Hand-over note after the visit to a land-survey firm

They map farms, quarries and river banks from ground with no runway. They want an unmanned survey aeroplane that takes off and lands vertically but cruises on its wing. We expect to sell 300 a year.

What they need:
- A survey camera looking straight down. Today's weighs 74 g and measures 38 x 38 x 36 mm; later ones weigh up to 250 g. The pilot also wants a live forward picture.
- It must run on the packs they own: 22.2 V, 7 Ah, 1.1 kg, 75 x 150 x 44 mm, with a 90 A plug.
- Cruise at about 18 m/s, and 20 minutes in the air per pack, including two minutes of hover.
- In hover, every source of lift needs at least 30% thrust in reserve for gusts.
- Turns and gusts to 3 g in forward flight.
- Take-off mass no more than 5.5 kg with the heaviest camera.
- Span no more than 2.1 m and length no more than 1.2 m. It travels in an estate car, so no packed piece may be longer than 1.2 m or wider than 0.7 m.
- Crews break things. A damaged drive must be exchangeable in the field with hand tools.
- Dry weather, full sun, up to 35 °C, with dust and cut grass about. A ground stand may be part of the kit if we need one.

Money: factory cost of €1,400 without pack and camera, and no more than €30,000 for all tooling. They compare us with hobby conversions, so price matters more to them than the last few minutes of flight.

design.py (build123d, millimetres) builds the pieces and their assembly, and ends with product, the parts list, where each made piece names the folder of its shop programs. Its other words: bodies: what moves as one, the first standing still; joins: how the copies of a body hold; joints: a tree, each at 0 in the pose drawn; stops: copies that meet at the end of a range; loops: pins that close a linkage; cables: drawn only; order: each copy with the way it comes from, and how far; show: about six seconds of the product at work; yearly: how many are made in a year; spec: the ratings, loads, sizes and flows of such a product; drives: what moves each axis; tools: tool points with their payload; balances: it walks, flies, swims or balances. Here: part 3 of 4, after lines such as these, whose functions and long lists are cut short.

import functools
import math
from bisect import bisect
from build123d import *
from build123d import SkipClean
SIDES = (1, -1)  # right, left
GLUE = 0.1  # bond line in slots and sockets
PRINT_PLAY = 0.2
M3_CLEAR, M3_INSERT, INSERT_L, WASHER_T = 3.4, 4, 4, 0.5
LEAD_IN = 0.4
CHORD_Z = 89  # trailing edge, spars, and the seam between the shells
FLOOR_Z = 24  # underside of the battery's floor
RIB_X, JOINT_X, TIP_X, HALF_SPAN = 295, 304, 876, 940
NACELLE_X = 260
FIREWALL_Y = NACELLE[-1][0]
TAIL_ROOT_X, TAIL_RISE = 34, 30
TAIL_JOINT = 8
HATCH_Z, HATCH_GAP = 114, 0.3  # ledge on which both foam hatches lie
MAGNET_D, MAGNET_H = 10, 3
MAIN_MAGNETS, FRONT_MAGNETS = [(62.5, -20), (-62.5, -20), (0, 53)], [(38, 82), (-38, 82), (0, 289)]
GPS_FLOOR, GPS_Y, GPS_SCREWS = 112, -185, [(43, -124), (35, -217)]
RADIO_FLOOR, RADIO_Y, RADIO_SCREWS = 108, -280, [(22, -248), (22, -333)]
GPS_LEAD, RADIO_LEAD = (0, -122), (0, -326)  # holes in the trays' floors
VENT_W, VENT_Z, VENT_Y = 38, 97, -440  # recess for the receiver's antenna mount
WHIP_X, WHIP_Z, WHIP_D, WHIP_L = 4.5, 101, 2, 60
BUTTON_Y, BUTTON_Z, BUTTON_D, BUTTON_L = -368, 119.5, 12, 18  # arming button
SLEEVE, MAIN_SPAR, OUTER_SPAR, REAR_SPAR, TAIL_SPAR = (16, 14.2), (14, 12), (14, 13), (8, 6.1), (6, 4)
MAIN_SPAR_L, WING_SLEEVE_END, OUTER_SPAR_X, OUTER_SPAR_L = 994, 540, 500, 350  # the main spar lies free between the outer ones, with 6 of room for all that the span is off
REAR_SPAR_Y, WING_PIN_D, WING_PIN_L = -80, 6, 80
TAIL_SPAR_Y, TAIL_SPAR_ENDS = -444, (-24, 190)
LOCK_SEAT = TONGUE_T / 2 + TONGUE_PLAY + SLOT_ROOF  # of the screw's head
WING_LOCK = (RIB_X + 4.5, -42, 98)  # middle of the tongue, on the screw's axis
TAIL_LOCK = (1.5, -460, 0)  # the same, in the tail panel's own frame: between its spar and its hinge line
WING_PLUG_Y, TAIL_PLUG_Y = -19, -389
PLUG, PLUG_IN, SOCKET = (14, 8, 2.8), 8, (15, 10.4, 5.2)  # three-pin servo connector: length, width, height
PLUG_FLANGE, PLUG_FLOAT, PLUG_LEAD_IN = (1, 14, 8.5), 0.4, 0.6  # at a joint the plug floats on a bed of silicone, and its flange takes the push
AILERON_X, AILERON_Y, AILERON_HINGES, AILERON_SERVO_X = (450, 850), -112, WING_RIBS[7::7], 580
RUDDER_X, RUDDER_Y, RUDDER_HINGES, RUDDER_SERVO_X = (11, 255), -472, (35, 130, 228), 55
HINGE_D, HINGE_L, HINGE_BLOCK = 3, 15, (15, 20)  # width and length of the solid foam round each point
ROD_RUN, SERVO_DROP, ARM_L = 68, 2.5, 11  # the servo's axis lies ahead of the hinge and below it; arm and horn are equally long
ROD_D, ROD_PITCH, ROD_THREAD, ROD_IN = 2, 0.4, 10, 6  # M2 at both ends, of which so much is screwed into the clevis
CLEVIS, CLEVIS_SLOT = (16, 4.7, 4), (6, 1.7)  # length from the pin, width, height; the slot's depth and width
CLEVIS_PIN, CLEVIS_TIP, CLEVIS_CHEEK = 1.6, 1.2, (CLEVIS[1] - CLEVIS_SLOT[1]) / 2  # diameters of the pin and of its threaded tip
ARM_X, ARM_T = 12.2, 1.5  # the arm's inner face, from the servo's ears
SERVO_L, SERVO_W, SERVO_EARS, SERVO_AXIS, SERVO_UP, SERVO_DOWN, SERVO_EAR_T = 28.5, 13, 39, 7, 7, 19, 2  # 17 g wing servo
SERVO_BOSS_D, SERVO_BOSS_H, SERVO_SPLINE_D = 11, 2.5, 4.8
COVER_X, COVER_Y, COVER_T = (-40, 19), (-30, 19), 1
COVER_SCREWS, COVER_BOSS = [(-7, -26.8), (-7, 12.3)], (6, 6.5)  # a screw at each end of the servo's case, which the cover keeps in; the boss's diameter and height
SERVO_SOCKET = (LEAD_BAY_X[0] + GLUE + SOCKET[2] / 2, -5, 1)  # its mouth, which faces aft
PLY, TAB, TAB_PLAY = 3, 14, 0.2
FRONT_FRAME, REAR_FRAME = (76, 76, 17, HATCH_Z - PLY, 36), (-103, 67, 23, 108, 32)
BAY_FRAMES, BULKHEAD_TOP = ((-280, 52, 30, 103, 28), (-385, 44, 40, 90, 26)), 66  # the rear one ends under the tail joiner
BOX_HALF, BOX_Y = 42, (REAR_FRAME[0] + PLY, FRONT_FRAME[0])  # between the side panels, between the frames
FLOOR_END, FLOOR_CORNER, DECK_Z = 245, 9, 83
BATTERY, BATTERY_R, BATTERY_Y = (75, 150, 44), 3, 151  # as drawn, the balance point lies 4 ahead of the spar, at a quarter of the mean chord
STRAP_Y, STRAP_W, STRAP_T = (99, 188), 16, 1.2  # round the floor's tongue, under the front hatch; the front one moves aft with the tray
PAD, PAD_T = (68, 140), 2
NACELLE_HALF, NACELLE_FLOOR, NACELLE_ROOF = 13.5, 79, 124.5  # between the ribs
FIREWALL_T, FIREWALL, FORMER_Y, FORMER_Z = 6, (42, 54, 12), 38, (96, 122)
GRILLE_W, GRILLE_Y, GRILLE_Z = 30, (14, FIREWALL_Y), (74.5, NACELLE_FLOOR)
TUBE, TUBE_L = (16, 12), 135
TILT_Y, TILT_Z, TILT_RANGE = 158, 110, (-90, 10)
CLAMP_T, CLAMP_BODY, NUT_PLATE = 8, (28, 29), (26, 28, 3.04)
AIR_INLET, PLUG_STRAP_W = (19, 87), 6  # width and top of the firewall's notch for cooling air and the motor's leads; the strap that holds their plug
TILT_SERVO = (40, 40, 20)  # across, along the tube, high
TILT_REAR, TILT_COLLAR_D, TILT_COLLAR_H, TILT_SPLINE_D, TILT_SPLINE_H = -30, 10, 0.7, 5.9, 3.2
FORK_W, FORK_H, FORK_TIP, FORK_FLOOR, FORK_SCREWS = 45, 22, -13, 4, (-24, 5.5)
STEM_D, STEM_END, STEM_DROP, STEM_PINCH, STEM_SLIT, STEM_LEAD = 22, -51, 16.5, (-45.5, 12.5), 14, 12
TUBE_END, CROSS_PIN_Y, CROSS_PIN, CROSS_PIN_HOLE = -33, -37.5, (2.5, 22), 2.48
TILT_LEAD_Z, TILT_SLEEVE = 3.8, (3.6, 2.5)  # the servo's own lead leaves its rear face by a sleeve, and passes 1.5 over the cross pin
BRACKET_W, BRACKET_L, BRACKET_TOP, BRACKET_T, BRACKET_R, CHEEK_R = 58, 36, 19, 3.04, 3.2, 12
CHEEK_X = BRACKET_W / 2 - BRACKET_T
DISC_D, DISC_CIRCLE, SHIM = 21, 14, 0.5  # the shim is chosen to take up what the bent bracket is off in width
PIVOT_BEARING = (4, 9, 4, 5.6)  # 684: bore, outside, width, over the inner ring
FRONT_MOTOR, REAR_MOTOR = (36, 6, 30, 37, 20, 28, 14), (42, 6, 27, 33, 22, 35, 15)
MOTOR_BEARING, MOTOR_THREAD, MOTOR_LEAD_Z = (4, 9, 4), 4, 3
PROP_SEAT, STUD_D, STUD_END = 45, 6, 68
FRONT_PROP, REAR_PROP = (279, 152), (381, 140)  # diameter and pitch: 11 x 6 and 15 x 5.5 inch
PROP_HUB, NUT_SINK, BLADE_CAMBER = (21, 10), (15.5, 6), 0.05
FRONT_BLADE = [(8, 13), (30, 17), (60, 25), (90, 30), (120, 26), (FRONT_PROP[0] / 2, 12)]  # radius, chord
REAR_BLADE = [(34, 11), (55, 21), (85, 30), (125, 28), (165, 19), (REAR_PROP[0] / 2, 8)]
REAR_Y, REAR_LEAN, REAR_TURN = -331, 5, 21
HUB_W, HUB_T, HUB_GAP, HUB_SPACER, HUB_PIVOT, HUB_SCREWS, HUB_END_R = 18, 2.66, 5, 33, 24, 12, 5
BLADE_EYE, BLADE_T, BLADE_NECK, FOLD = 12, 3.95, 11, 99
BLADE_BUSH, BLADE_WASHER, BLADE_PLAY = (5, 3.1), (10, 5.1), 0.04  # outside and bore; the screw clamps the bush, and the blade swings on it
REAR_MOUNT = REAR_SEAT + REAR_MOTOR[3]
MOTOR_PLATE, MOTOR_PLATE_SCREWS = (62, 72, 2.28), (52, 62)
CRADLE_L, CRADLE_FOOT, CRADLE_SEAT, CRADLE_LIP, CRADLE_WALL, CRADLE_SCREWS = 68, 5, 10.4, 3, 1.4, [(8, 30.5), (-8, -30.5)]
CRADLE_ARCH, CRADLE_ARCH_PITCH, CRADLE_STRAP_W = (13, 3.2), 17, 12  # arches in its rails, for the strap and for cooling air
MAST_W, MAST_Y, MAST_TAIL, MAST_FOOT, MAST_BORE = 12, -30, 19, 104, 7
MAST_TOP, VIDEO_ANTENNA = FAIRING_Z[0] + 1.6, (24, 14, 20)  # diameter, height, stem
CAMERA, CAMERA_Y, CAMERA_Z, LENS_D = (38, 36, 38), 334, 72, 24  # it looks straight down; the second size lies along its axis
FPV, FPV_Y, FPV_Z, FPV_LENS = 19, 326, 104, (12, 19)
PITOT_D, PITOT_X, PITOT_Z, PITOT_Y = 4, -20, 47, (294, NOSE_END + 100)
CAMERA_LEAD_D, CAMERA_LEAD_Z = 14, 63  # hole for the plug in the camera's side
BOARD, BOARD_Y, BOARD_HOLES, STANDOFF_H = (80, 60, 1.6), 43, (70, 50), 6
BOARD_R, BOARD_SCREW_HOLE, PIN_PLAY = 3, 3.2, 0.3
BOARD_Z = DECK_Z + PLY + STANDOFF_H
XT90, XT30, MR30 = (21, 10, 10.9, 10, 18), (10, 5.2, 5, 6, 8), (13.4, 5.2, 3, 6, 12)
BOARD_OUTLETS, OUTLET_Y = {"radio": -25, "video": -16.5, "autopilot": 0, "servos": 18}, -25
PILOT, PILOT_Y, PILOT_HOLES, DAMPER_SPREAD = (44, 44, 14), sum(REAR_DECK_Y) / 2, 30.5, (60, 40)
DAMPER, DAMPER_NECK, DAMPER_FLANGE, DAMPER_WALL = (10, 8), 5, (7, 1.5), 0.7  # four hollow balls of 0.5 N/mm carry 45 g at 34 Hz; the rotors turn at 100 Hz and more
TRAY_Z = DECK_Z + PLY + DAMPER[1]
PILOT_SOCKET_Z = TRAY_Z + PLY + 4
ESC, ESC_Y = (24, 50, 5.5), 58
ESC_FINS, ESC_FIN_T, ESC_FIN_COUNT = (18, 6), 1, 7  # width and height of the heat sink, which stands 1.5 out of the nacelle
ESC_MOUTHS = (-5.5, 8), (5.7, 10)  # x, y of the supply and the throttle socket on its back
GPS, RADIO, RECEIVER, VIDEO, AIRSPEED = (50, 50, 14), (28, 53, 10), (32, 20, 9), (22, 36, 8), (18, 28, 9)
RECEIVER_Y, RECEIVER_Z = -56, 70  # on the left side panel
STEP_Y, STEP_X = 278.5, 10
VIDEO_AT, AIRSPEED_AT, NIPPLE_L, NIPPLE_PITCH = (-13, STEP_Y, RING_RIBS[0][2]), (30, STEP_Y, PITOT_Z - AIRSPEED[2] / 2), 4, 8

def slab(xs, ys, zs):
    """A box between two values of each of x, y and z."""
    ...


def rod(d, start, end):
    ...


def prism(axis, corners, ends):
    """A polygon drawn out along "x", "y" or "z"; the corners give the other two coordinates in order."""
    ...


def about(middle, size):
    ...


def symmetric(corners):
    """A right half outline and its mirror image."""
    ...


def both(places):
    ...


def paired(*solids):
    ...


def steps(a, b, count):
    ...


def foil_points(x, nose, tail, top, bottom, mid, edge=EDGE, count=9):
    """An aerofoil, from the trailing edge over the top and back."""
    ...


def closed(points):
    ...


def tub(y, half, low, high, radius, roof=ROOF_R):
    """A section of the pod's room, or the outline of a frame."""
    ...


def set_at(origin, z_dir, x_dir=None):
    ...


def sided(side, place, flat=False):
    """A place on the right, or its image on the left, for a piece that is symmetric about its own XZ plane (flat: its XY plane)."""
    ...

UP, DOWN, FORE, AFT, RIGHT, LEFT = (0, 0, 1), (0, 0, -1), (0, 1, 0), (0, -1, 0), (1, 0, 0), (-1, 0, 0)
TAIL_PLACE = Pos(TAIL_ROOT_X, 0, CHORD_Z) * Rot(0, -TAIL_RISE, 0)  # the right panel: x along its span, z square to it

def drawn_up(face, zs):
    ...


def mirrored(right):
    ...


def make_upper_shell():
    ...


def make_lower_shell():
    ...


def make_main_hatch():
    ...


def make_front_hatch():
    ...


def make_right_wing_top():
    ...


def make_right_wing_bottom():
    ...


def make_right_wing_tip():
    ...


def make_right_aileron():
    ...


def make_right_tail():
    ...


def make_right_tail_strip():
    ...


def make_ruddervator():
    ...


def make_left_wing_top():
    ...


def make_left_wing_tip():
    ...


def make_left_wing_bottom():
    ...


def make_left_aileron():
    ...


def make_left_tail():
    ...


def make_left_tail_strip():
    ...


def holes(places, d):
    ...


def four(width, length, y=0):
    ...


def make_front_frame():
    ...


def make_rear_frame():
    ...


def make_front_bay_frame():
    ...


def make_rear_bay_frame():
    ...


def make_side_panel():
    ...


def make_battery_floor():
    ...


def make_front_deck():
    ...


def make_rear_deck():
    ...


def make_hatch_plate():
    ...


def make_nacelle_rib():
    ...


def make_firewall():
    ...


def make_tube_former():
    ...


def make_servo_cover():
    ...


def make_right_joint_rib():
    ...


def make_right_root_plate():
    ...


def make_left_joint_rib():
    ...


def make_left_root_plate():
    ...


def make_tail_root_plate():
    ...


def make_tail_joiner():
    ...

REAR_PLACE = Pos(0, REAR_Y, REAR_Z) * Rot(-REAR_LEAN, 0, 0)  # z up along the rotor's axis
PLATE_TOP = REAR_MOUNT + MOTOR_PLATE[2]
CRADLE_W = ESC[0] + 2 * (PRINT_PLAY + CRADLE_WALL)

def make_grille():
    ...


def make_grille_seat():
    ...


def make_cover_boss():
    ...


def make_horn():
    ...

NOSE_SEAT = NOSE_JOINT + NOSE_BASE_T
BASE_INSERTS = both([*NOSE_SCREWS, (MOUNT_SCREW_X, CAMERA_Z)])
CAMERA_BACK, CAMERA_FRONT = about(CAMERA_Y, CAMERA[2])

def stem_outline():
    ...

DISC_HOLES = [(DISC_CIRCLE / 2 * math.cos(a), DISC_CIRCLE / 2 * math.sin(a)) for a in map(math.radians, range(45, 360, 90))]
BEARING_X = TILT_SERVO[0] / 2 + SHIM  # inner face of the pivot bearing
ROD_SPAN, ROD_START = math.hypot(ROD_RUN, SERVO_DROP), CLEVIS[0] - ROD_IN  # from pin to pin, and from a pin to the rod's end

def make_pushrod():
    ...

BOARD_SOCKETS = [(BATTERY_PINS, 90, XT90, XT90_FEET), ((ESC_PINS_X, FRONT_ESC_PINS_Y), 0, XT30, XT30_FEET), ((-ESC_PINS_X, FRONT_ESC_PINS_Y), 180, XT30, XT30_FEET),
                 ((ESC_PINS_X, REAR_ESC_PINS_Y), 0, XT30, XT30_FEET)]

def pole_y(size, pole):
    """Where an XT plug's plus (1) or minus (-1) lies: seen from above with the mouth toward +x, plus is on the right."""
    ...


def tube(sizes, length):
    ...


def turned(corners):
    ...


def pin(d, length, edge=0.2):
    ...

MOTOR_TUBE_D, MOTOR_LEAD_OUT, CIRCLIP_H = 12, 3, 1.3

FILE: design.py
def motor_bell(motor, pilot=0, screws=(), magnets=14):
    d, height, wall_top, top, seat, stator, stack = motor
    shaft, low, inner = MOTOR_BEARING[0] / 2 - 0.02, height + 0.5, d / 2 - 1.5
    seams = [(d / 2 - depth, z + rise) for z in (wall_top - 18, wall_top - 9) for depth, rise in ((0, 0), (0.3, 0.3), (0, 0.6))]
    with BuildPart() as bell:
        with BuildSketch(Plane.XZ):  # shaft with its circlip, cone and steel ring
            Polygon((0, 0.6), (3, 0.6), (3, CIRCLIP_H - 0.05), (shaft, CIRCLIP_H - 0.05), (shaft, wall_top - 1.45), (2.8, wall_top - 1.45), (2.8, wall_top), (seat / 2 - 1, wall_top), (seat / 2, top - 3),
                    (inner, wall_top - 1), (inner, low), (d / 2, low), *seams, (d / 2, wall_top), (seat / 2, top), *([(shaft, top), (shaft, top + pilot)] if pilot else []), (0, top + pilot), align=None)
        revolve(axis=Axis.Z)
        with BuildSketch(Plane.XY.offset((height + wall_top) / 2)):
            with PolarLocations(stator / 2 + 0.3, magnets):
                Rectangle(inner - stator / 2 + 0.2, stator / 6, align=(Align.MIN, Align.CENTER))
        extrude(amount=stack / 2, both=True)
        with Locations((0, 0, top)):
            with PolarLocations((seat + d) / 4 - 0.6, 8):  # cooling holes
                Hole(2.6, top - wall_top + 0.5)
            if screws:
                with Locations(*screws):
                    Hole(1.5, top - wall_top)
    return bell.part


def make_prop_adapter():
    top = FRONT_MOTOR[3]
    return turned([(0, top), (9.5, top), (9.5, PROP_SEAT - 2), (11.5, PROP_SEAT - 2), (11.5, PROP_SEAT), (STUD_D / 2, PROP_SEAT), (STUD_D / 2, STUD_END - 0.5), (STUD_D / 2 - 0.5, STUD_END), (0, STUD_END)])


def blade(stations, pitch, steepest, root_angle, root_t):
    """One blade along +x that lifts when it turns anticlockwise, seen from above."""
    sections = []
    for k, (r, chord) in enumerate(stations):
        angle = min(math.degrees(math.atan(pitch / (2 * math.pi * r))), steepest) if k else root_angle
        thick = max(0.1 * chord, 0.9) if k else root_t
        points = foil_points(r, 0.45 * chord, -0.55 * chord, 0.5 * thick, -0.5 * thick, 0, edge=0.3, count=5)
        arch = BLADE_CAMBER * chord if k else 0
        sections.append(Rot(angle, 0, 0) * closed([p + Vector(0, 0, arch * (0.5 - (2 * p.Y / chord + 0.1) ** 2)) for p in points]))
    return Solid.make_loft(sections)


@functools.cache
def make_left_propeller():
    one = Pos(0, 0, PROP_HUB[1] / 2) * blade(FRONT_BLADE, FRONT_PROP[1], 30, 28, 4.5)
    with BuildPart() as propeller:
        with BuildSketch():
            Circle(PROP_HUB[0] / 2)
        extrude(amount=PROP_HUB[1])
        add([one, one.rotate(Axis.Z, 180)])
        with Locations((0, 0, PROP_HUB[1])):  # the nut lies sunk in the hub
            CounterBoreHole(STUD_D / 2 + 0.05, NUT_SINK[0] / 2, NUT_SINK[1])
    return propeller.part


def make_right_propeller():
    return mirrored(make_left_propeller())


def make_folding_blade():
    with BuildPart() as piece:  # about its pivot
        with BuildSketch():
            Circle(BLADE_EYE / 2)
            Rectangle(BLADE_NECK, BLADE_EYE, align=(Align.MIN, Align.CENTER))
            Circle((BLADE_BUSH[0] + BLADE_PLAY) / 2, mode=Mode.SUBTRACT)
        extrude(amount=BLADE_T / 2, both=True)
        add(Pos(-HUB_PIVOT, 0, 0) * blade(REAR_BLADE, REAR_PROP[1], 15, 0, BLADE_T - 0.6).mirror(Plane.XZ))  # it turns clockwise, seen from above
    return piece.part


SPLINE_END = TILT_SERVO[0] / 2 + TILT_COLLAR_H + TILT_SPLINE_H
SPLINE_START, DRIVE_DISC_T = TILT_SERVO[0] / 2 - 3, CHEEK_X - TILT_SERVO[0] / 2 - TILT_COLLAR_H - 0.2
STUB_END = BEARING_X + PIVOT_BEARING[2] - 0.1
FORK_HOLES = [(side * TILT_SERVO[0] / 2, FORK_SCREWS[0], up * FORK_SCREWS[1]) for side in SIDES for up in SIDES]


def make_tilt_servo_case():
    width, length, height = TILT_SERVO
    with BuildPart() as case:  # about the pivot
        with BuildSketch(Plane.YZ):
            with Locations((TILT_REAR + length / 2, 0)):
                RectangleRounded(length, height, 2)
        extrude(amount=width / 2, both=True)
        for x in about(0, width / 2):  # seams between lid, middle and floor
            with BuildSketch(Plane.YZ.offset(x)):
                with Locations((TILT_REAR + length / 2, 0)):
                    Rectangle(length + 1, height + 1)
                    RectangleRounded(length - 0.6, height - 0.6, 1.7, mode=Mode.SUBTRACT)
            extrude(amount=0.3, mode=Mode.SUBTRACT)
        add(rod(TILT_COLLAR_D, (0, 0, 0), (width / 2 + TILT_COLLAR_H, 0, 0)))
        add(rod(PIVOT_BEARING[0], (0, 0, 0), (-STUB_END, 0, 0)))
        add(rod(TILT_SLEEVE[0], (0, TILT_REAR, TILT_LEAD_Z), (0, TILT_REAR - TILT_SLEEVE[1], TILT_LEAD_Z)))
        add([rod(TILT_SPLINE_D + 0.1, (SPLINE_START, 0, 0), (width, 0, 0)), rod(2.5, (-STUB_END, 0, 0), (7 - STUB_END, 0, 0)),
             *(rod(3, (x, y, z), (x - math.copysign(5, x), y, z)) for x, y, z in FORK_HOLES)], mode=Mode.SUBTRACT)
    return case.part


def splined(d, teeth, depth=0.3):
    corners = [(d / 2 - depth * (k % 2), math.pi * k / teeth) for k in range(2 * teeth)]
    return Face(Wire.make_polygon([(r * math.cos(a), r * math.sin(a), 0) for r, a in corners]))


def make_tilt_servo_output():
    with BuildPart() as output:  # z runs from the middle of the case
        add(rod(TILT_SPLINE_D, (0, 0, SPLINE_START + 0.05), (0, 0, SPLINE_END - TILT_SPLINE_H)))
        add(drawn_up(splined(TILT_SPLINE_D, 25), (SPLINE_END - TILT_SPLINE_H, SPLINE_END)))
        with Locations((0, 0, SPLINE_END)):
            Hole(1.5, 6)
    return output.part


def make_drive_disc():
    with BuildPart() as disc:  # 25-tooth servo disc, four M3 on a 14 circle
        add(rod(DISC_D, (0, 0, CHEEK_X - DRIVE_DISC_T), (0, 0, CHEEK_X)))
        add(drawn_up(splined(TILT_SPLINE_D + 0.02, 25), (0, SPLINE_END)), mode=Mode.SUBTRACT)
        Hole(1.6)
        with Locations(*DISC_HOLES):
            Hole(1.5)
    return disc.part


def make_servo_case():
    mid = SERVO_AXIS - SERVO_L / 2
    with BuildPart() as case:  # z = 0 under the ears, on the output's axis
        with BuildSketch(Plane.XY.offset(-SERVO_DOWN)):
            with Locations((mid, 0)):
                RectangleRounded(SERVO_L, SERVO_W, 0.8)
        extrude(amount=SERVO_DOWN + SERVO_UP)
        with BuildSketch():
            with Locations((mid, 0)):
                RectangleRounded(SERVO_EARS, SERVO_W, 1)
                holes(both([(SERVO_EARS / 2 - 2.5, 0)]), 2)
        extrude(amount=SERVO_EAR_T)
        with BuildSketch(Plane.XY.offset(SERVO_UP)):
            Circle(SERVO_BOSS_D / 2)
            with Locations((-SERVO_BOSS_D / 2 - 1, 0)):
                Circle(3)
        extrude(amount=SERVO_BOSS_H)
        with Locations((0, 0, SERVO_UP + SERVO_BOSS_H)):
            Hole(SERVO_SPLINE_D / 2 + 0.05, 4)
    return case.part


def make_servo_output():
    collar = SERVO_UP + SERVO_BOSS_H
    with BuildPart() as output:  # with its arm along x, and the arm's screw
        add(turned([(0, collar - 3.95), (SERVO_SPLINE_D / 2, collar - 3.95), (SERVO_SPLINE_D / 2, collar + 0.3), (3.5, collar + 0.3), (3.5, ARM_X + ARM_T), (1.8, ARM_X + ARM_T),
                    (1.8, ARM_X + ARM_T + 1), (0, ARM_X + ARM_T + 1)]))
        with BuildSketch(Plane.XY.offset(ARM_X)):
            Polygon((0, -3), (ARM_L, -2), (ARM_L, 2), (0, 3), align=None)
            with Locations((ARM_L, 0)):
                Circle(2)
                Circle(CLEVIS_PIN / 2 + 0.04, mode=Mode.SUBTRACT)
        extrude(amount=ARM_T)
    return output.part


def hinge_point(fork):
    """Half a pinned hinge: z is its axis, and its shank runs along x."""
    with BuildPart() as half:
        add(turned([(0, 1.7), (HINGE_D / 2, 1.7), (HINGE_D / 2, HINGE_L - 2), (0.6, HINGE_L), (0, HINGE_L)]).rotate(Axis.Y, 90))
        with BuildSketch():
            Circle(1.05)
            Rectangle(1.8, 2.1, align=(Align.MIN, Align.CENTER))
        extrude(amount=1.05 if fork else 0.45, both=True)
        if fork:
            Box(3.2, 3, 1, mode=Mode.SUBTRACT)
            Cylinder(0.5, 1.2)
        else:
            Hole(0.53)
    return half.part


def make_clevis():
    (length, width, height), (depth, gap) = CLEVIS, CLEVIS_SLOT
    with BuildPart() as clevis:  # z is the pin's axis, and the rod lies along x
        with BuildSketch():
            Circle(height / 2)
            Rectangle(depth + 2, height, align=(Align.MIN, Align.CENTER))
        extrude(amount=width / 2, both=True)
        add(rod(height - 0.4, (depth, 0, 0), (length, 0, 0)))
        Box(2 * depth, 2 * height, gap, mode=Mode.SUBTRACT)
        add([rod(ROD_D, (depth + 1, 0, 0), (length, 0, 0)), rod(CLEVIS_TIP, (0, 0, -width), (0, 0, 0)), rod(CLEVIS_PIN + 0.05, (0, 0, 0), (0, 0, width))], mode=Mode.SUBTRACT)
    return clevis.part


def make_clevis_pin():
    r, tip, length = CLEVIS_PIN / 2, CLEVIS_TIP / 2, CLEVIS[1]
    with BuildPart() as piece:  # plain in the eye; it screws into the clevis's far cheek up to its shoulder
        add(turned([(0, -length), (tip - 0.15, -length), (tip, 0.15 - length), (tip, CLEVIS_CHEEK - length), (r, CLEVIS_CHEEK - length), (r, 0), (1.5, 0), (1.5, 1), (0, 1)]))
        with Locations((0, 0, 1)):
            Box(3, 0.4, 1, mode=Mode.SUBTRACT)
    return piece.part


def servo_key(zs, play=0):
    """The body of a three-pin plug, or its room; chamfers on one side key it."""
    height, width = PLUG[2] / 2 + play / 2, PLUG[1] / 2 + play / 2
    return prism("z", [(-height, -width), (height - 0.7, -width), (height, 0.7 - width), (height, width - 0.7), (height - 0.7, width), (-height, width)], zs)


def make_lead_plug():
    with BuildPart() as plug:  # z = 0 at the socket's mouth
        add(servo_key((-PLUG_IN, PLUG[0] - PLUG_IN)))
        chamfer(plug.edges().group_by(Axis.Z)[0], LEAD_IN)
    return plug.part


def make_servo_plug():
    with BuildPart() as plug:  # z = 0 at the joint
        add(make_lead_plug())
        add(slab(about(0, PLUG_FLANGE[2]), about(0, PLUG_FLANGE[1]), (0, PLUG_FLANGE[0])))
    return plug.part

def servo_socket(play):
    length, width, height = SOCKET
    with BuildPart() as socket:
        with BuildSketch():
            Rectangle(height, width)
        extrude(amount=-length)
        add(servo_key((-PLUG_IN - 0.5, 0), play), mode=Mode.SUBTRACT)
        chamfer(socket.faces().sort_by(Axis.Z)[-1].inner_wires()[0].edges(), PLUG_LEAD_IN)
    return socket.part


def power_nose(size, mouth, way=-1, tight=0):
    """The keyed nose that joins two halves of an XT plug; it points that way along x from the face between them."""
    width, height, _, length, _ = size
    half, cut = width / 2 - 0.8 + tight, height / 4
    return prism("x", [(-half, 0.8), (half - cut, 0.8), (half, 0.8 + cut), (half, height - 0.8 - cut), (half - cut, height - 0.8), (-half, height - 0.8)], (mouth, mouth + way * length))


def power_half(size, xs, female):
    """Half an XT plug, from its back to the face where it meets the other half. The female half has the nose, the male one the shroud."""
    way = 1 if xs[1] > xs[0] else -1
    with BuildPart() as half:
        add(slab(xs, about(0, size[0]), (0, size[1])))
        if female:
            add(power_nose(size, xs[1], way, tight=0.02))
        else:
            add(power_nose(size, xs[1], -way), mode=Mode.SUBTRACT)
    return half.part


def power_socket(size, feet, female):
    hole, end, ahead, apart, leg = feet
    d, middle, tip = hole - PIN_PLAY, size[1] / 2, -BOARD[2] - 1
    with BuildPart() as socket:  # stands on the board, with its mouth toward x
        add(power_half(size, (hole, end), female))
        for pole in SIDES:
            y, foot = pole_y(size, pole), pole * apart / 2
            add([rod(d, (0, y, tip), (0, y, middle)), slab((-d / 2, hole + 1), about(y, d + 0.2), about(middle, d))])
            add([rod(leg[1] - 0.2, (ahead, foot, tip), (ahead, foot, 1)), slab(about(ahead, 2), (foot - pole, foot + pole / 2), (0, 0.7))])
    return socket.part


def power_plug(size, female):
    """A plug on a lead, with x = 0 at the socket's mouth."""
    return power_half(size, (plug_length(size, female), 0), female)


def plug_length(size, female):
    return size[4] + (0 if female else size[3])


def strap_round(bundle, band):
    """A closed hook-and-loop strap, drawn tight round a sketch."""
    with BuildPart() as loop:
        with BuildSketch():
            offset(bundle, STRAP_T)
            add(bundle, mode=Mode.SUBTRACT)
        extrude(amount=band / 2, both=True)
    return loop.part


def make_plug_strap():
    with BuildSketch() as bundle:  # the adapter's stem, with the motor's socket under it
        add(stem_outline())
        Polygon(*symmetric([(MR30[0] / 2, -STEM_DROP - MR30[1]), (STEM_D / 2, -STEM_DROP)]), align=None)
    return strap_round(bundle.sketch, PLUG_STRAP_W)


def make_controller_strap():
    with BuildSketch() as bundle:  # the cradle's rails, and the controller with the sockets on its back
        Polygon(*symmetric([(CRADLE_W / 2, CRADLE_ARCH[1]), (CRADLE_W / 2, CRADLE_SEAT + CRADLE_LIP), (ESC_MOUTHS[1][0] + SOCKET[1] / 2, CRADLE_SEAT + ESC[2] + SOCKET[2])]), align=None)
    return strap_round(bundle.sketch, CRADLE_STRAP_W)


def boxed(size, radius, sockets=(), top_edge=0.8):
    """A unit in its case, standing on z = 0; each socket is x, y, z and its size."""
    with BuildPart() as unit:
        with BuildSketch():
            RectangleRounded(*size[:2], radius)
        extrude(amount=size[2])
        chamfer(unit.edges().group_by(Axis.Z)[-1], top_edge)
        for *at, mouth in sockets:
            with Locations(tuple(at)):
                Box(*mouth, mode=Mode.SUBTRACT)
    return unit.part


PILOT_SIDE, PILOT_REAR, PILOT_FRONT = (17, 11, 5, -8), (-18, -12, -6, 0, 6, 12, 18), (-6, 6, 16, -16)


def make_autopilot():
    width, length, _ = PILOT
    z = PILOT_SOCKET_Z - TRAY_Z - PLY
    sockets = [*((side * width / 2, y, z, (1, 4.5, 3)) for side in SIDES for y in PILOT_SIDE), *((x, -length / 2, z, (4.5, 1, 3)) for x in PILOT_REAR),
               *((x, length / 2, z + 4, (7, 1, 4)) for x in PILOT_FRONT)]
    with BuildPart() as unit:
        add(boxed(PILOT, 1.5, sockets))
        with GridLocations(PILOT_HOLES, PILOT_HOLES, 2, 2):  # 30.5 square
            Hole(1.5, 4)
    return unit.part


ESC_SUPPLY, ESC_THROTTLE = set_at((*ESC_MOUTHS[0], 0), DOWN, FORE), set_at((*ESC_MOUTHS[1], -SOCKET[2] / 2), FORE, DOWN)
ESC_TILT = set_at((ESC_MOUTHS[0][0], ESC_MOUTHS[0][1] - SOCKET[0], -XT30[1] - SOCKET[2] / 2), AFT, DOWN)  # the tilt servo's socket is taped on a front one, and comes out with the grille


def make_speed_controller():
    width, height = ESC_FINS
    with BuildPart() as unit:  # supply and throttle come from +y
        add(boxed(ESC, 1.5))
        with BuildSketch(Plane.XY.offset(ESC[2])):  # heat sink, open at both ends
            with GridLocations((width - ESC_FIN_T) / (ESC_FIN_COUNT - 1), 1, ESC_FIN_COUNT, 1):
                Rectangle(ESC_FIN_T, ESC[1] - 2)
        extrude(amount=height)
        add([ESC_SUPPLY * power_half(XT30, (-plug_length(XT30, False), 0), False), ESC_THROTTLE * servo_socket(-0.02)])
    return unit.part


def make_airspeed_sensor():
    with BuildPart() as unit:
        add(boxed(AIRSPEED, 1.5))
        add([rod(2.2, (x, 0, AIRSPEED[2] / 2), (x, AIRSPEED[1] / 2 + NIPPLE_L, AIRSPEED[2] / 2)) for x in about(0, NIPPLE_PITCH)])
    return unit.part


def make_action_camera():
    with BuildPart() as camera:  # looks along z
        with BuildSketch(Plane.XY.offset(-CAMERA[1] / 2)):
            RectangleRounded(CAMERA[0], CAMERA[2], 6)
        extrude(amount=CAMERA[1])
        chamfer(camera.edges().group_by(Axis.Z)[-1], 1.5)
        add(turned([(0, CAMERA[1] / 2), (LENS_D / 2, CAMERA[1] / 2), (LENS_D / 2, CAMERA[1] / 2 + 10), (LENS_D / 2 - 2, CAMERA[1] / 2 + 10), (0, CAMERA[1] / 2 + 12)]))
    return camera.part


def make_flight_camera():
    with BuildPart() as camera:  # looks along z
        Box(FPV, FPV, FPV)
        fillet(camera.edges().filter_by(Axis.Z), 2)
        add(rod(FPV_LENS[0], (0, 0, 0), (0, 0, FPV / 2 + FPV_LENS[1])))
        add(paired(rod(2, (FPV / 2, 0, 0), (FPV / 2 - 4, 0, 0))), mode=Mode.SUBTRACT)
    return camera.part


def make_pitot_tube():
    length, r = PITOT_Y[1] - PITOT_Y[0], PITOT_D / 2
    with BuildPart() as pitot:  # total pressure at the rear nipple, static pressure at the side one
        add(turned([(0.5, -5), (1, -5), (1, 0), (r, 0), (r, length - 3), (0.9, length), (0.5, length)]))
        add(rod(2, (1, 0, 2.5), (r + 4, 0, 2.5)))
    return pitot.part


def strap(width, height, band, radius):
    """A closed hook-and-loop strap, rounded over the top of what it holds."""
    with BuildPart() as loop:
        with BuildSketch():
            for grown, mode in ((STRAP_T, Mode.ADD), (0, Mode.SUBTRACT)):
                add(Face(Plane.XZ.to_local_coords(tub(0, width / 2 + grown, -grown, height + grown, 0.1 + grown, radius + grown))), mode=mode)
        extrude(amount=band / 2, both=True)
    return loop.part


def make_battery():
    with BuildPart() as battery:
        with BuildSketch(Plane.XZ):
            RectangleRounded(BATTERY[0], BATTERY[2], BATTERY_R, align=(Align.CENTER, Align.MIN))
        extrude(amount=BATTERY[1] / 2, both=True)
        chamfer(battery.edges().filter_by(Plane.XZ), 1.5)
    return battery.part


def make_arming_button():
    r = BUTTON_D / 2
    return turned([(0, -BUTTON_L), (r, -BUTTON_L), (r, 0), (r + 1.5, 0), (r + 1.5, 1), (r, 1.5), (4, 1.5), (4, 2.5), (0, 2.5)])


def make_video_antenna():
    r, stem = VIDEO_ANTENNA[0] / 2, MAST_BORE / 2 - GLUE
    return turned([(0, -VIDEO_ANTENNA[2]), (stem, -VIDEO_ANTENNA[2]), (stem, 0), (r - 2, 0), (r, 2), (r, VIDEO_ANTENNA[1] - 2), (r - 2, VIDEO_ANTENNA[1]), (0, VIDEO_ANTENNA[1])])


# ---------------------------------------------------------------- standard parts

CAP_HEADS, BUTTON_HEADS = {2: (3.8, 1.5), 2.5: (4.5, 2), 3: (5.5, 2.5)}, {3: (5.7, 1.65, 2)}


@functools.cache
def screw(d, length, button=False):
    tip = [(0, -length), (0.38 * d, -length), (d / 2, 0.12 * d - length), (d / 2, 0)]
    if button:
        head, height, key = BUTTON_HEADS[d]
        top = [(head / 2, 0), (head / 2, 0.25), (head / 2 - 0.25, 0.66), (key * 0.6, height)]
    else:
        (head, key), height = CAP_HEADS[d], d
        top = [(head / 2, 0), (head / 2, 0.9 * height), (0.45 * head, height)]
    with BuildPart() as piece:
        add(turned([*tip, *top, (0, height)]))
        with BuildSketch(Plane.XY.offset(height)):
            RegularPolygon(key / 2, 6, major_radius=False)
        extrude(amount=-0.55 * height, mode=Mode.SUBTRACT)
    return piece.part


def make_tapping_screw(d=2.2, length=6.5):
    with BuildPart() as piece:
        add(turned([(0, -length), (0.2, -length), (d / 2, 1.76 - length), (d / 2, 0), (2.1, 0), (2.1, 1.06), (1.4, 1.83), (0, 1.83)]))
        with Locations((0, 0, 1.83)):
            Box(2.2, 0.5, 1.6, mode=Mode.SUBTRACT)
            Box(0.5, 2.2, 1.6, mode=Mode.SUBTRACT)
    return piece.part


def nut(d, flats, height, nylon=0):
    with BuildPart() as piece:
        with BuildSketch():
            RegularPolygon(flats / 2, 6, major_radius=False)
        extrude(amount=height)
        if nylon:
            add(turned([(0, height), (0.47 * flats, height), (0.4 * flats, height + nylon), (0, height + nylon)]))
        Hole(d / 2)
    return piece.part


HEXAGON_STANDOFF_M = 3  # thread, major diameter
HEXAGON_STANDOFF_L = STANDOFF_H  # length
HEXAGON_STANDOFF_AF = 5.5  # width across flats
HEXAGON_STANDOFF_DEPTH = STANDOFF_H / 2  # thread depth from each end


def make_hexagon_standoff_standoff():
    up = (Align.CENTER, Align.CENTER, Align.MIN)
    with BuildPart() as standoff:
        Cylinder(0.59 * HEXAGON_STANDOFF_AF, HEXAGON_STANDOFF_L, align=up)
        chamfer(standoff.edges().filter_by(GeomType.CIRCLE), 0.08 * HEXAGON_STANDOFF_AF)  # turned ends, which cut the hexagon's corners
        with BuildSketch():
            RegularPolygon(HEXAGON_STANDOFF_AF / 2, 6, major_radius=False, rotation=30)
        extrude(amount=HEXAGON_STANDOFF_L, mode=Mode.INTERSECT)
        with Locations((0, 0, 0), (0, 0, HEXAGON_STANDOFF_L - HEXAGON_STANDOFF_DEPTH)):
            Cylinder(HEXAGON_STANDOFF_M / 2, HEXAGON_STANDOFF_DEPTH, align=up, mode=Mode.SUBTRACT)  # threads, at their major diameter
    return standoff.part


def make_damper():
    (d, height), (flange, lip), neck = DAMPER, DAMPER_FLANGE, DAMPER_NECK / 2
    end, bore = height / 2 + PLY, neck - 1
    with BuildPart() as damper:  # about its middle; its flanges are pulled through the deck and the tray
        with BuildSketch(Plane.XZ):
            with BuildLine():
                for side in SIDES:
                    Polyline(*[(r, side * z) for r, z in ((flange / 2, height / 2), (neck, height / 2), (neck, end), (flange / 2, end), (neck, end + lip), (bore, end + lip),
                                                          (bore, height / 2 - DAMPER_WALL), (flange / 2 - DAMPER_WALL / 2, height / 2 - DAMPER_WALL))])
                for r, z, belly in ((flange / 2, height / 2, d / 2), (flange / 2 - DAMPER_WALL / 2, height / 2 - DAMPER_WALL, d / 2 - DAMPER_WALL)):
                    ThreePointArc((r, z), (belly, 0), (r, -z))
            make_face()
        revolve(axis=Axis.Z)
    return damper.part


# ---------------------------------------------------------------- places; the right one of each pair comes first


def across(y, x=0):
    """For a flat piece that stands across the pod, with its rear face at y."""
    return set_at((x, y + PLY, 0), AFT, RIGHT)


def along(x):
    """For a flat piece that stands fore and aft, with its middle at x."""
    return set_at((x - PLY / 2, 0, 0), RIGHT, FORE)


def each(places, *inner):
    return [place * one for place in places for one in inner]


def pair(place, flat=False):
    return [sided(side, place, flat) for side in SIDES]


def spanwise(x, y, z=CHORD_Z):
    return set_at((x, y, z), RIGHT, UP)


def on_surfaces(place, flat=False):
    """A place about the hinge line, abreast of the servo's ears, on both ailerons and both ruddervators."""
    return [p for line, servo_x, _ in HINGE_LINES for p in pair(line * Pos(servo_x, 0, 0) * place, flat)]


def per_surface(places):
    """Several such places, surface by surface."""
    return [place for together in zip(*(on_surfaces(one) for one in places)) for place in together]


def on_hinges(way):
    return [sided(side, line * set_at((x, 0, 0), RIGHT, way)) for line, _, places in HINGE_LINES for side in SIDES for x in places]


FLIP = Rot(180, 0, 0)
NACELLES = [Pos(side * NACELLE_X, 0, 0) for side in SIDES]
PIVOTS = each(NACELLES, Pos(0, TILT_Y, TILT_Z))
FRONT_MOTORS = each(PIVOTS, Pos(0, 0, BRACKET_TOP))
CLAMPS = each(NACELLES, set_at((0, FIREWALL_Y + FIREWALL_T, TILT_Z), FORE, LEFT))
REAR_MOTOR_PLACE = REAR_PLACE * Pos(0, 0, REAR_MOUNT) * FLIP
MOTOR_PLUG_Y, MOTOR_PLUG_Z = TILT_Y + CROSS_PIN_Y + MR30[4] / 2, TILT_Z - STEM_DROP - MR30[1]
MOTOR_PLUGS = each(NACELLES, set_at((0, MOTOR_PLUG_Y, MOTOR_PLUG_Z), UP, FORE))
CRADLE = REAR_PLACE * Pos(0, 0, PLATE_TOP)
ESCS = [*each(NACELLES, Pos(0, ESC_Y, GRILLE_Z[1] + ESC[2]) * FLIP), CRADLE * set_at((0, 0, CRADLE_SEAT + ESC[2]), DOWN, LEFT)]
CONTROLLER_PLUGS = each(ESCS, ESC_SUPPLY)
HUB = REAR_PLACE * Rot(0, 0, REAR_TURN)
BLADES = [HUB * Rot(0, 0, turn) * Pos(HUB_PIVOT, 0, 0) for turn in (0, 180)]
TAILS = [Pos(side * TAIL_ROOT_X, 0, CHORD_Z) * Rot(0, -side * TAIL_RISE, 0) for side in SIDES]
HINGE_LINES = [(Pos(0, AILERON_Y, CHORD_Z), AILERON_SERVO_X, AILERON_HINGES), (TAIL_PLACE * Pos(0, RUDDER_Y, 0), RUDDER_SERVO_X, RUDDER_HINGES)]
SERVO_AXES = on_surfaces(set_at((0, ROD_RUN, -SERVO_DROP), RIGHT, FORE))
LEAD_SOCKETS = [*each(ESCS[:2], ESC_TILT), *on_surfaces(Pos(0, ROD_RUN, -SERVO_DROP) * set_at(SERVO_SOCKET, AFT, RIGHT))]
LEAD_PLUGS = [*LEAD_SOCKETS[:2], *each(ESCS, ESC_THROTTLE), *LEAD_SOCKETS[2:]]
ROD_EYES = [(0, -ARM_L), (ROD_RUN, -ARM_L - SERVO_DROP)]  # in the horn, in the arm
CLEVISES = per_surface([set_at((ARM_X + ARM_T / 2, *eye), RIGHT, (0, way * ROD_RUN, -way * SERVO_DROP)) for eye, way in zip(ROD_EYES, SIDES)])
RODS = each(CLEVISES[::2], set_at((ROD_START, 0, 0), RIGHT))
COVER_SEATS = per_surface([Pos(x, ROD_RUN + y, -SERVO_DROP - SERVO_W / 2) for x, y in COVER_SCREWS])
LOCKS = each([*pair(Pos(*WING_LOCK)), *pair(TAIL_PLACE * Pos(*TAIL_LOCK))], Pos(0, 0, LOCK_SEAT))
JOINT_PLUGS = [*pair(spanwise(JOINT_X, WING_PLUG_Y)), *pair(TAIL_PLACE * spanwise(TAIL_JOINT, TAIL_PLUG_Y, 0))]
BOARD_TOP = BOARD_Z + BOARD[2]
SOCKETS = [Pos(x, BOARD_Y + y, BOARD_TOP) * Rot(0, 0, turn) for (x, y), turn, *_ in BOARD_SOCKETS]
BOARD_PLUGS = [place * Pos(feet[1], 0, 0) for place, (*_, feet) in zip(SOCKETS, BOARD_SOCKETS)]
STANDOFFS = [Pos(*at, DECK_Z + PLY) for at in four(*BOARD_HOLES, BOARD_Y)]
DAMPERS = [Pos(*at, TRAY_Z - DAMPER[1] / 2) for at in four(*DAMPER_SPREAD, PILOT_Y)]
MAGNETS = [Pos(*at, HATCH_Z) for at in (*MAIN_MAGNETS, *FRONT_MAGNETS)]
BAY_SCREWS = [REAR_PLACE * Pos(*at, PLATE_TOP) * FLIP for at in four(*MOTOR_PLATE_SCREWS)]
NOSE_INSERTS = [set_at((x, NOSE_SEAT, z), FORE) for x, z in BASE_INSERTS]
MAST = Pos(-NACELLE_X, MAST_Y, 0)
SLED_Z = FLOOR_Z + 2 * PLY  # top of the battery's tray
BATTERY_Z = SLED_Z + PAD_T


# ---------------------------------------------------------------- loom

BEND = 3.4  # bend radius in cable diameters
AWG10, AWG14, AWG16, SERVO_LEAD, SIGNAL_LEAD, CORE, COAX, HOSE = 5, 3.4, 2.6, 2, 1.6, 1.2, 1.1, 4  # outside diameters; servo and signal leads have several cores
FLAT_LEAD = 1.2  # thickness of the three-core ribbon in the wings and tails
POLES = ((1, "red silicone"), (-1, "black silicone"))
OUTLET_AT, PILOT_BACK, PILOT_NOSE = BOARD_Y + OUTLET_Y, *about(PILOT_Y, PILOT[1])
SIDE_UNIT_X = BOX_HALF + PLY + 4
LOOP_X, LOOP_Z = 71, 54  # each lead to a nacelle hangs in a loop in the pod, which lets the grille be drawn out by 40 with all its plugs
REAR_LOOP = [(55, -135), (-35, -150), (-35, -185), (35, -205), (35, -240)]  # the rear drive's leads run in a bow above the belly, and reach 100 further than its place: it is plugged outside


def lead(d, finish, corners, side=1, body="airframe"):
    """A cable along straights, with a bend at each corner; side = -1 mirrors it to the left."""
    points = [Vector(side * x, y, z) for x, y, z in corners]
    ways = [(b - a).normalized() for a, b in zip(points, points[1:])]
    through = [(points[0], ways[0])]
    for corner, before, after in zip(points[1:], ways, ways[1:]):
        cut = max(BEND * math.tan(math.radians(before.get_angle(after)) / 2), 1) * d
        through += [(corner - before * cut, before), (corner + after * cut, after)]
    through.append((points[-1], ways[-1]))
    return {"d": d, "finish": finish, "through": [[body, [round(v, 2) for v in p], [round(v, 3) for v in w]] for p, w in through]}


def point_on(place, *at, side=1):
    """A point of a piece's own frame; side = -1 gives a left one's image on the right."""
    x, y, z = (place * Pos(*at)).position
    return side * x, y, z


def solder_cup(plug, size, female, pole, out=0, side=1):
    """Where the plus (1) or minus (-1) lead leaves an XT plug, or a point further out."""
    return point_on(plug, plug_length(size, female) + out, pole_y(size, pole), size[1] / 2, side=side)


def lead_plug_back(plug, out=0, side=1):
    return point_on(plug, 0, 0, PLUG[0] - PLUG_IN + out, side=side)


def battery_leads():
    front, low, leads = BATTERY_Y + BATTERY[1] / 2, BATTERY_Z + 30, []
    for pole, colour in POLES:
        x, y, z = solder_cup(BOARD_PLUGS[0], XT90, True, pole)
        leads.append(lead(AWG10, colour, [(x, front, low), (x, front + 22, low), (x, front + 22, z), (x, y, z)]))
    return leads


def nacelle_leads(k, tilt):
    """Supply and throttle of a front speed controller, the motor's phases, the tilt servo's extension, and that servo's own lead."""
    side, x, supply = SIDES[k], NACELLE_X, []
    for pole, colour in POLES:
        start, end = solder_cup(BOARD_PLUGS[k + 1], XT30, False, pole, side=side), solder_cup(CONTROLLER_PLUGS[k], XT30, True, pole, side=side)
        out, y = LOOP_X + 2 * pole, 21 + math.copysign(2.2, x + side * ESC_MOUTHS[0][0] - end[0])
        supply.append(lead(AWG14, colour, [start, (out, *start[1:]), (out, start[1], LOOP_Z), (out, y, LOOP_Z), (out, y, end[2]), (end[0], y, end[2]), end], side))

    def from_pilot(socket, y, low, high, end):
        start = PILOT[0] / 2, PILOT_Y + PILOT_SIDE[socket], PILOT_SOCKET_Z
        return [start, (58, *start[1:]), (58, start[1], low), (59, y, low), (59, y, high), (end[0], y, high), (end[0], 34, end[2]), end]

    throttle = from_pilot(1, 15, LOOP_Z, 96, lead_plug_back(LEAD_PLUGS[k + 2], side=side))
    servo = from_pilot(2, 18, LOOP_Z - 4, 92.5, point_on(LEAD_SOCKETS[k], 0, 0, -SOCKET[0], side=side))
    (plug_x, plug_y, z), middle, bore_z = lead_plug_back(LEAD_PLUGS[k]), side * x, TILT_Z + TILT_LEAD_Z
    behind, beside = TILT_Y + TUBE_END - TUBE_L - 8, middle + 8.5  # through the tube, round its end and over the spar
    own = [(middle, TILT_Y + TILT_REAR - TILT_SLEEVE[1], bore_z), (middle, behind, bore_z), (beside, behind, 100), (beside, 14, 100), (beside, 32, z), (beside, plug_y + 7.5, z), (plug_x, plug_y + 7.5, z), (plug_x, plug_y, z)]
    boss, boss_z = TILT_Y + FRONT_MOTOR[0] / 2 + MOTOR_LEAD_OUT, TILT_Z + BRACKET_TOP + MOTOR_LEAD_Z
    socket_y, plug_y, plug_z, low = MOTOR_PLUG_Y - MR30[4], MOTOR_PLUG_Y + plug_length(MR30, False), MOTOR_PLUG_Z + MR30[1] / 2, GRILLE_Z[1] + ESC[2] / 2
    to_socket = [(ESC_Y + ESC[1] / 2, low), (FIREWALL_Y + FIREWALL_T + CLAMP_T + 1, low), (socket_y - 4.5, plug_z), (socket_y, plug_z)]
    from_plug, to_motor = [(plug_y, plug_z), (plug_y + 4, plug_z)], [(boss + 15, boss_z - 12), (boss + 15, boss_z), (boss, boss_z)]
    phases = []
    for out in (-MR30[2], 0, MR30[2]):  # between the plug and the motor they hang free, as slack for the tilt
        fixed, first, last = (lead(AWG16, "black silicone", [(x + out, *at) for at in route], side, body) for route, body in ((to_socket, "airframe"), (from_plug, "airframe"), (to_motor, tilt)))
        phases += [fixed, {**first, "through": first["through"] + last["through"]}]
    return [*supply, lead(SIGNAL_LEAD, "white plastic", throttle, side), lead(SERVO_LEAD, "orange plastic", servo, side), lead(SERVO_LEAD, "orange plastic", own), *phases]


def surface_leads(side):
    """Aileron and ruddervator: from the autopilot to the socket at the joint, the extension from the plug there to the servo's pocket, and the servo's own lead."""
    y, z, x = PILOT_Y + PILOT_SIDE[0], PILOT_SOCKET_Z, PILOT_REAR[-1]
    wing_socket, (tail_bend, tail_socket_back) = point_on(JOINT_PLUGS[0], 0, 0, -SOCKET[0]), (point_on(JOINT_PLUGS[2], 0, 0, -SOCKET[0] - out) for out in (11, 0))
    fixed = [[(PILOT[0] / 2, y, z), (52, y, z), (55, WING_PLUG_Y, CHORD_Z), wing_socket], [(x, PILOT_BACK, z), (x, -112, z), (x, -180, 90), (x, -330, 80), tail_bend, tail_socket_back]]
    out, mouth, up = SERVO_SOCKET
    back, between, flat = mouth - PLUG[0] + PLUG_IN, -SERVO_DOWN - 5, []
    for (line, servo_x, _), joint in zip(HINGE_LINES, JOINT_PLUGS[::2]):
        servo, plug = line * Pos(servo_x, ROD_RUN, -SERVO_DROP), lead_plug_back(joint)
        flat += [[plug, point_on(servo, out, plug[1] - servo.position.Y, up), point_on(servo, out, mouth + SOCKET[0], up)],
                 [point_on(servo, *at, up) for at in ((out, back), (out, back - 6), (between, back - 6), (between, 1), (-SERVO_DOWN, 1))]]
    return [lead(d, "orange plastic", route, side) for d, routes in ((SERVO_LEAD, fixed), (FLAT_LEAD, flat)) for route in routes]


def rear_motor_leads():
    frame, x, behind, supply, phases = BAY_FRAMES[0][0], PILOT_REAR[5], -MOTOR_PLATE[1] / 2 - 6, [], []

    def bow(z, end):
        return [*((*at, z) for at in REAR_LOOP), (end[0], frame + 16, end[2]), end]

    for pole, colour in POLES:
        start, z = solder_cup(BOARD_PLUGS[3], XT30, False, pole), 69 + 2.3 * pole
        supply.append(lead(AWG14, colour, [start, (66, *start[1:]), (66, start[1], z), (65, -55, z), (55, -88, z), (55, -112, z), *bow(z - 16, solder_cup(CONTROLLER_PLUGS[2], XT30, True, pole))]))
    throttle = [(x, PILOT_BACK, PILOT_SOCKET_Z), (x, -112, PILOT_SOCKET_Z), (50, -118, 72), *bow(59, lead_plug_back(LEAD_PLUGS[4]))]
    for out in (-MR30[2], 0, MR30[2]):  # round the rear edge of the motor plate, in line with the long window of the bay's roof
        high, low = PLATE_TOP + CRADLE_SEAT + ESC[2] / 2, REAR_MOUNT - MOTOR_LEAD_Z
        route = [(-ESC[1] / 2, high), (behind, high), (behind, low), (-REAR_MOTOR[0] / 2 - MOTOR_LEAD_OUT, low)]
        phases.append(lead(AWG16, "black silicone", [point_on(REAR_PLACE, out, *at) for at in route]))
    return [*supply, lead(SIGNAL_LEAD, "white plastic", throttle), *phases]


def avionics_leads():
    z, front_z = PILOT_SOCKET_Z, PILOT_SOCKET_Z + 4

    def from_pilot(socket, *corners):
        return [(PILOT_REAR[socket], PILOT_BACK, z), (PILOT_REAR[socket], -112, z), *corners]

    def from_board(outlet, height, *corners):
        return [(BOARD_OUTLETS[outlet], OUTLET_AT, BOARD_TOP), (BOARD_OUTLETS[outlet], OUTLET_AT, height), *corners]

    def to_pilot(socket):
        return (PILOT_FRONT[socket], PILOT_NOSE + 14, front_z), (PILOT_FRONT[socket], PILOT_NOSE, front_z)

    def to_radio(x):
        return (x, RADIO_LEAD[1], 92), (x, RADIO_LEAD[1], RADIO_FLOOR + 7), (x, RADIO_Y - RADIO[1] / 2, RADIO_FLOOR + 7)

    def to_video(x, y, height):
        return (x, 250, height), (-46, y, video_z + 2), (video_end, y, video_z)

    receiver_rear, receiver_top = RECEIVER_Y - RECEIVER[0] / 2, RECEIVER_Z + RECEIVER[1] / 2
    video_end, video_z, (sensor_left, sensor_right) = VIDEO_AT[0] - VIDEO[1] / 2, VIDEO_AT[2] + VIDEO[2] / 2, about(AIRSPEED_AT[0], AIRSPEED[1])
    signals = [
        [(0, PILOT_BACK, z), (*GPS_LEAD, z), (*GPS_LEAD, GPS_FLOOR + 8), (0, GPS_Y + GPS[1] / 2, GPS_FLOOR + 8)],
        from_pilot(2, (PILOT_REAR[2], -180, 92), (1.5, -290, 92), *to_radio(1.5)),
        from_board("radio", 108.5, (-26, -70, 108.5), (-26, -95, z), (-26, -135, z), (-10, -180, 95), (-10, -230, 95), (-2, -300, 92), *to_radio(-2)),
        from_pilot(4, (PILOT_REAR[4], -180, 92), (PILOT_REAR[4], -345, 93), (0, BUTTON_Y, 93), (0, BUTTON_Y, BUTTON_Z - BUTTON_L)),
        [(sensor_right, STEP_Y, PITOT_Z), (53, STEP_Y, PITOT_Z + 1), (53, 250, 60), (53, 14, 60), (SIDE_UNIT_X, 14, front_z), *to_pilot(2)],
        [(0, CAMERA_BACK, CAMERA_LEAD_Z), (0, 288, CAMERA_LEAD_Z), (-50, 284, CAMERA_Z), (-56, 200, CAMERA_Z), (-54, 24, CAMERA_Z), (-52, 22, front_z), *to_pilot(3)],
        from_board("video", 111, (-SIDE_UNIT_X, 12, 111), (-53, 12, 62), *to_video(-53, STEP_Y - 6, 62)),
        [(-5, FPV_Y - FPV / 2, 98), (-5, 290, 98), (video_end + 4, STEP_Y, 84), (video_end + 4, STEP_Y, VIDEO_AT[2] + VIDEO[2])]]
    control = [lead(CORE, f"{colour} plastic", [(-PILOT[0] / 2, y, z), (-SIDE_UNIT_X, y, z), (-SIDE_UNIT_X, y, receiver_top)])
               for colour, y in zip(("black", "red", "white"), steps(*about(PILOT_Y + PILOT_SIDE[3], 2 * CORE), 2))]
    whips = [[(-SIDE_UNIT_X, receiver_rear, height), (-SIDE_UNIT_X, -82, height), (-55, -94, height), (-55, -115, height), (x - 20, -200, height), (x, -280, 79), (x, -385, 79),
              (x, -425, WHIP_Z), (x, VENT_Y, WHIP_Z)] for x, height in zip(about(0, 2 * WHIP_X), (RECEIVER_Z + 4, RECEIVER_Z + 7))]
    channel = WING_PLUG_Y - 3  # beside the left aileron's lead
    coax = [(-NACELLE_X, MAST_Y, MAST_TOP - VIDEO_ANTENNA[2]), (-NACELLE_X, MAST_Y, CHORD_Z), (10 - NACELLE_X, channel, CHORD_Z), (-55, channel, CHORD_Z), (-55, channel, 66), *to_video(-56, STEP_Y + 3, 66)]
    nipple, (total, static) = sensor_left - NIPPLE_L, about(STEP_Y, NIPPLE_PITCH)
    side_nipple = PITOT_X + PITOT_D / 2 + 4, PITOT_Y[0] + 2.5
    hoses = [[(*at, PITOT_Z) for at in route] for route in ([(PITOT_X, PITOT_Y[0] - 5), (PITOT_X, total), (nipple, total)],
                                                            [side_nipple, (side_nipple[0] + 7.5, side_nipple[1]), (nipple - 7.5, static), (nipple, static)])]
    return [lead(SERVO_LEAD, "red plastic", from_board("autopilot", 107, *to_pilot(0))), lead(3, "red plastic", from_board("servos", 111, *to_pilot(1))),
            *control, *(lead(SIGNAL_LEAD, "grey plastic", route) for route in signals), *(lead(COAX, "black plastic", route) for route in whips),
            lead(2, "brown plastic", coax), *(lead(HOSE, "clear silicone", route) for route in hoses)]


def loom():
    return [*battery_leads(), *nacelle_leads(0, "right tilt"), *nacelle_leads(1, "left tilt"), *surface_leads(1), *surface_leads(-1), *rear_motor_leads(), *avionics_leads()]


if __name__ == "__main__":
    m3x6, m3x8, m3x12, m3x14, m3x16, m3x20, button6, button8 = *(screw(3, length) for length in (6, 8, 12, 14, 16, 20)), screw(3, 6, True), screw(3, 8, True)
    insert, washer, lock_nut, tapping_screw = tube((M3_INSERT, 3), -INSERT_L), tube(BLADE_WASHER, WASHER_T), nut(3, 5.5, 2.4, 1.6), make_tapping_screw()
    magnet, motor_bearing = pin(MAGNET_D, MAGNET_H, 0.15), tube(MOTOR_BEARING[1::-1], MOTOR_BEARING[2])
    bore, outside, bearing_w, ring = PIVOT_BEARING
    pivot_bearings = each(PIVOTS, set_at((-BEARING_X, 0, 0), LEFT))

    def copied(places, piece):
        return [place * piece for place in places]

    assembly = Compound(children=[
        Pos() * make_upper_shell(),  # Upper shell-1
        Pos() * make_lower_shell(),  # Lower shell-1
        Pos() * make_main_hatch(),  # Main hatch-1
        Pos() * make_front_hatch(),  # Front hatch-1
        *copied(each(MAGNETS, Pos(0, 0, -MAGNET_H)), magnet),  # Pod magnet
        *copied(MAGNETS, magnet),  # Hatch magnet
        Pos(0, 0, HATCH_Z - PLY) * make_hatch_plate(),  # Hatch plate-1
        across(FRONT_FRAME[0]) * make_front_frame(),  # Front frame-1
        across(REAR_FRAME[0]) * make_rear_frame(),  # Rear frame-1
        across(BAY_FRAMES[0][0]) * make_front_bay_frame(),  # Front bay frame-1
        across(BAY_FRAMES[1][0]) * make_rear_bay_frame(),  # Rear bay frame-1
        *copied([along(side * (BOX_HALF + PLY / 2)) for side in SIDES], make_side_panel()),  # Side panel
        Pos(0, 0, FLOOR_Z) * make_battery_floor(),  # Battery floor-1
        Pos(0, 0, DECK_Z) * make_front_deck(),  # Front deck-1
        Pos(0, 0, DECK_Z) * make_rear_deck(),  # Rear deck-1
        spanwise(-JOINT_X, 0) * tube(SLEEVE, 2 * JOINT_X),  # Centre sleeve-1
        spanwise(-JOINT_X, REAR_SPAR_Y) * tube(REAR_SPAR, 2 * JOINT_X),  # Rear spar-1
        spanwise(-MAIN_SPAR_L / 2, 0) * tube(MAIN_SPAR, MAIN_SPAR_L),  # Main spar-1
        Pos() * make_right_joint_rib(),  # Right joint rib-1
        Pos() * make_left_joint_rib(),  # Left joint rib-1
        Pos() * make_tail_joiner(),  # Tail joiner-1
        *copied(JOINT_PLUGS, servo_socket(PRINT_PLAY)),  # Servo socket
        *copied(JOINT_PLUGS, make_servo_plug()),  # Servo plug
        *copied(LOCKS, insert),  # Lock insert
        *copied(LOCKS, m3x12),  # Lock screw

        Pos() * make_right_wing_top(),  # Right wing top-1
        Pos() * make_left_wing_top(),  # Left wing top-1
        Pos() * make_right_wing_bottom(),  # Right wing bottom-1
        Pos() * make_left_wing_bottom(),  # Left wing bottom-1
        Pos() * make_right_wing_tip(),  # Right wing tip-1

        Pos() * make_left_wing_tip(),  # Left wing tip-1
        Pos() * make_right_aileron(),  # Right aileron-1
        Pos() * make_left_aileron(),  # Left aileron-1
        Pos() * make_right_root_plate(),  # Right root plate-1
        Pos() * make_left_root_plate(),  # Left root plate-1
        *copied(pair(spanwise(JOINT_X, 0)), tube(SLEEVE, WING_SLEEVE_END - JOINT_X)),  # Wing sleeve
        *copied(pair(spanwise(OUTER_SPAR_X, 0)), tube(OUTER_SPAR, OUTER_SPAR_L)),  # Outer spar
        *copied(pair(spanwise(JOINT_X - WING_PIN_L / 2, REAR_SPAR_Y)), pin(WING_PIN_D, WING_PIN_L, 0.6)),  # Wing pin
        TAILS[0] * make_right_tail(),  # Right tail-1
        TAILS[1] * make_left_tail(),  # Left tail-1
        TAILS[0] * make_right_tail_strip(),  # Right tail strip-1
        TAILS[1] * make_left_tail_strip(),  # Left tail strip-1
        *copied(pair(TAIL_PLACE, flat=True), make_ruddervator()),  # Ruddervator
        *copied(pair(TAIL_PLACE, flat=True), make_tail_root_plate()),  # Tail root plate
        *copied(pair(TAIL_PLACE * spanwise(TAIL_SPAR_ENDS[0], TAIL_SPAR_Y, 0)), tube(TAIL_SPAR, TAIL_SPAR_ENDS[1] - TAIL_SPAR_ENDS[0])),  # Tail spar
        *copied(SERVO_AXES, make_servo_case()),  # Surface servo
        *copied(on_surfaces(set_at((0, ROD_RUN, -SERVO_DROP), RIGHT, DOWN)), make_servo_output()),  # Surface servo arm
        *copied(on_surfaces(Pos(0, ROD_RUN, -SERVO_DROP - (SERVO_W + COVER_T) / 2), flat=True), make_servo_cover()),  # Servo cover
        *copied(COVER_SEATS, make_cover_boss()),  # Cover boss
        *copied(each(COVER_SEATS, Pos(0, 0, -COVER_T) * FLIP), tapping_screw),  # Cover screw
        *copied(on_surfaces(set_at((ARM_X + ARM_T / 2, 0, 0), RIGHT, FORE), flat=True), make_horn()),  # Horn
        *copied(RODS, make_pushrod()),  # Pushrod
        *copied(CLEVISES, make_clevis()),  # Clevis
        *copied(each(CLEVISES[::2], set_at((CLEVIS[0], 0, 0), RIGHT, UP)), nut(ROD_D, 4, 1.6)),  # Rod nut
        *copied(each(CLEVISES, Pos(0, 0, CLEVIS[1] / 2)), make_clevis_pin()),  # Clevis pin
        *copied(on_hinges(FORE), hinge_point(fork=True)),  # Hinge fork
        *copied(on_hinges(AFT), hinge_point(fork=False)),  # Hinge tongue

        *copied(each(NACELLES, *(along(side * (NACELLE_HALF + PLY / 2)) for side in SIDES)), make_nacelle_rib()),  # Nacelle rib
        *copied(each(NACELLES, across(FIREWALL_Y), across(FIREWALL_Y + PLY)), make_firewall()),  # Firewall
        *copied(each(NACELLES, across(FORMER_Y)), make_tube_former()),  # Tube former
        *copied(NACELLES, make_grille_seat()),  # Grille seat
        *copied(NACELLES, make_grille()),  # Grille
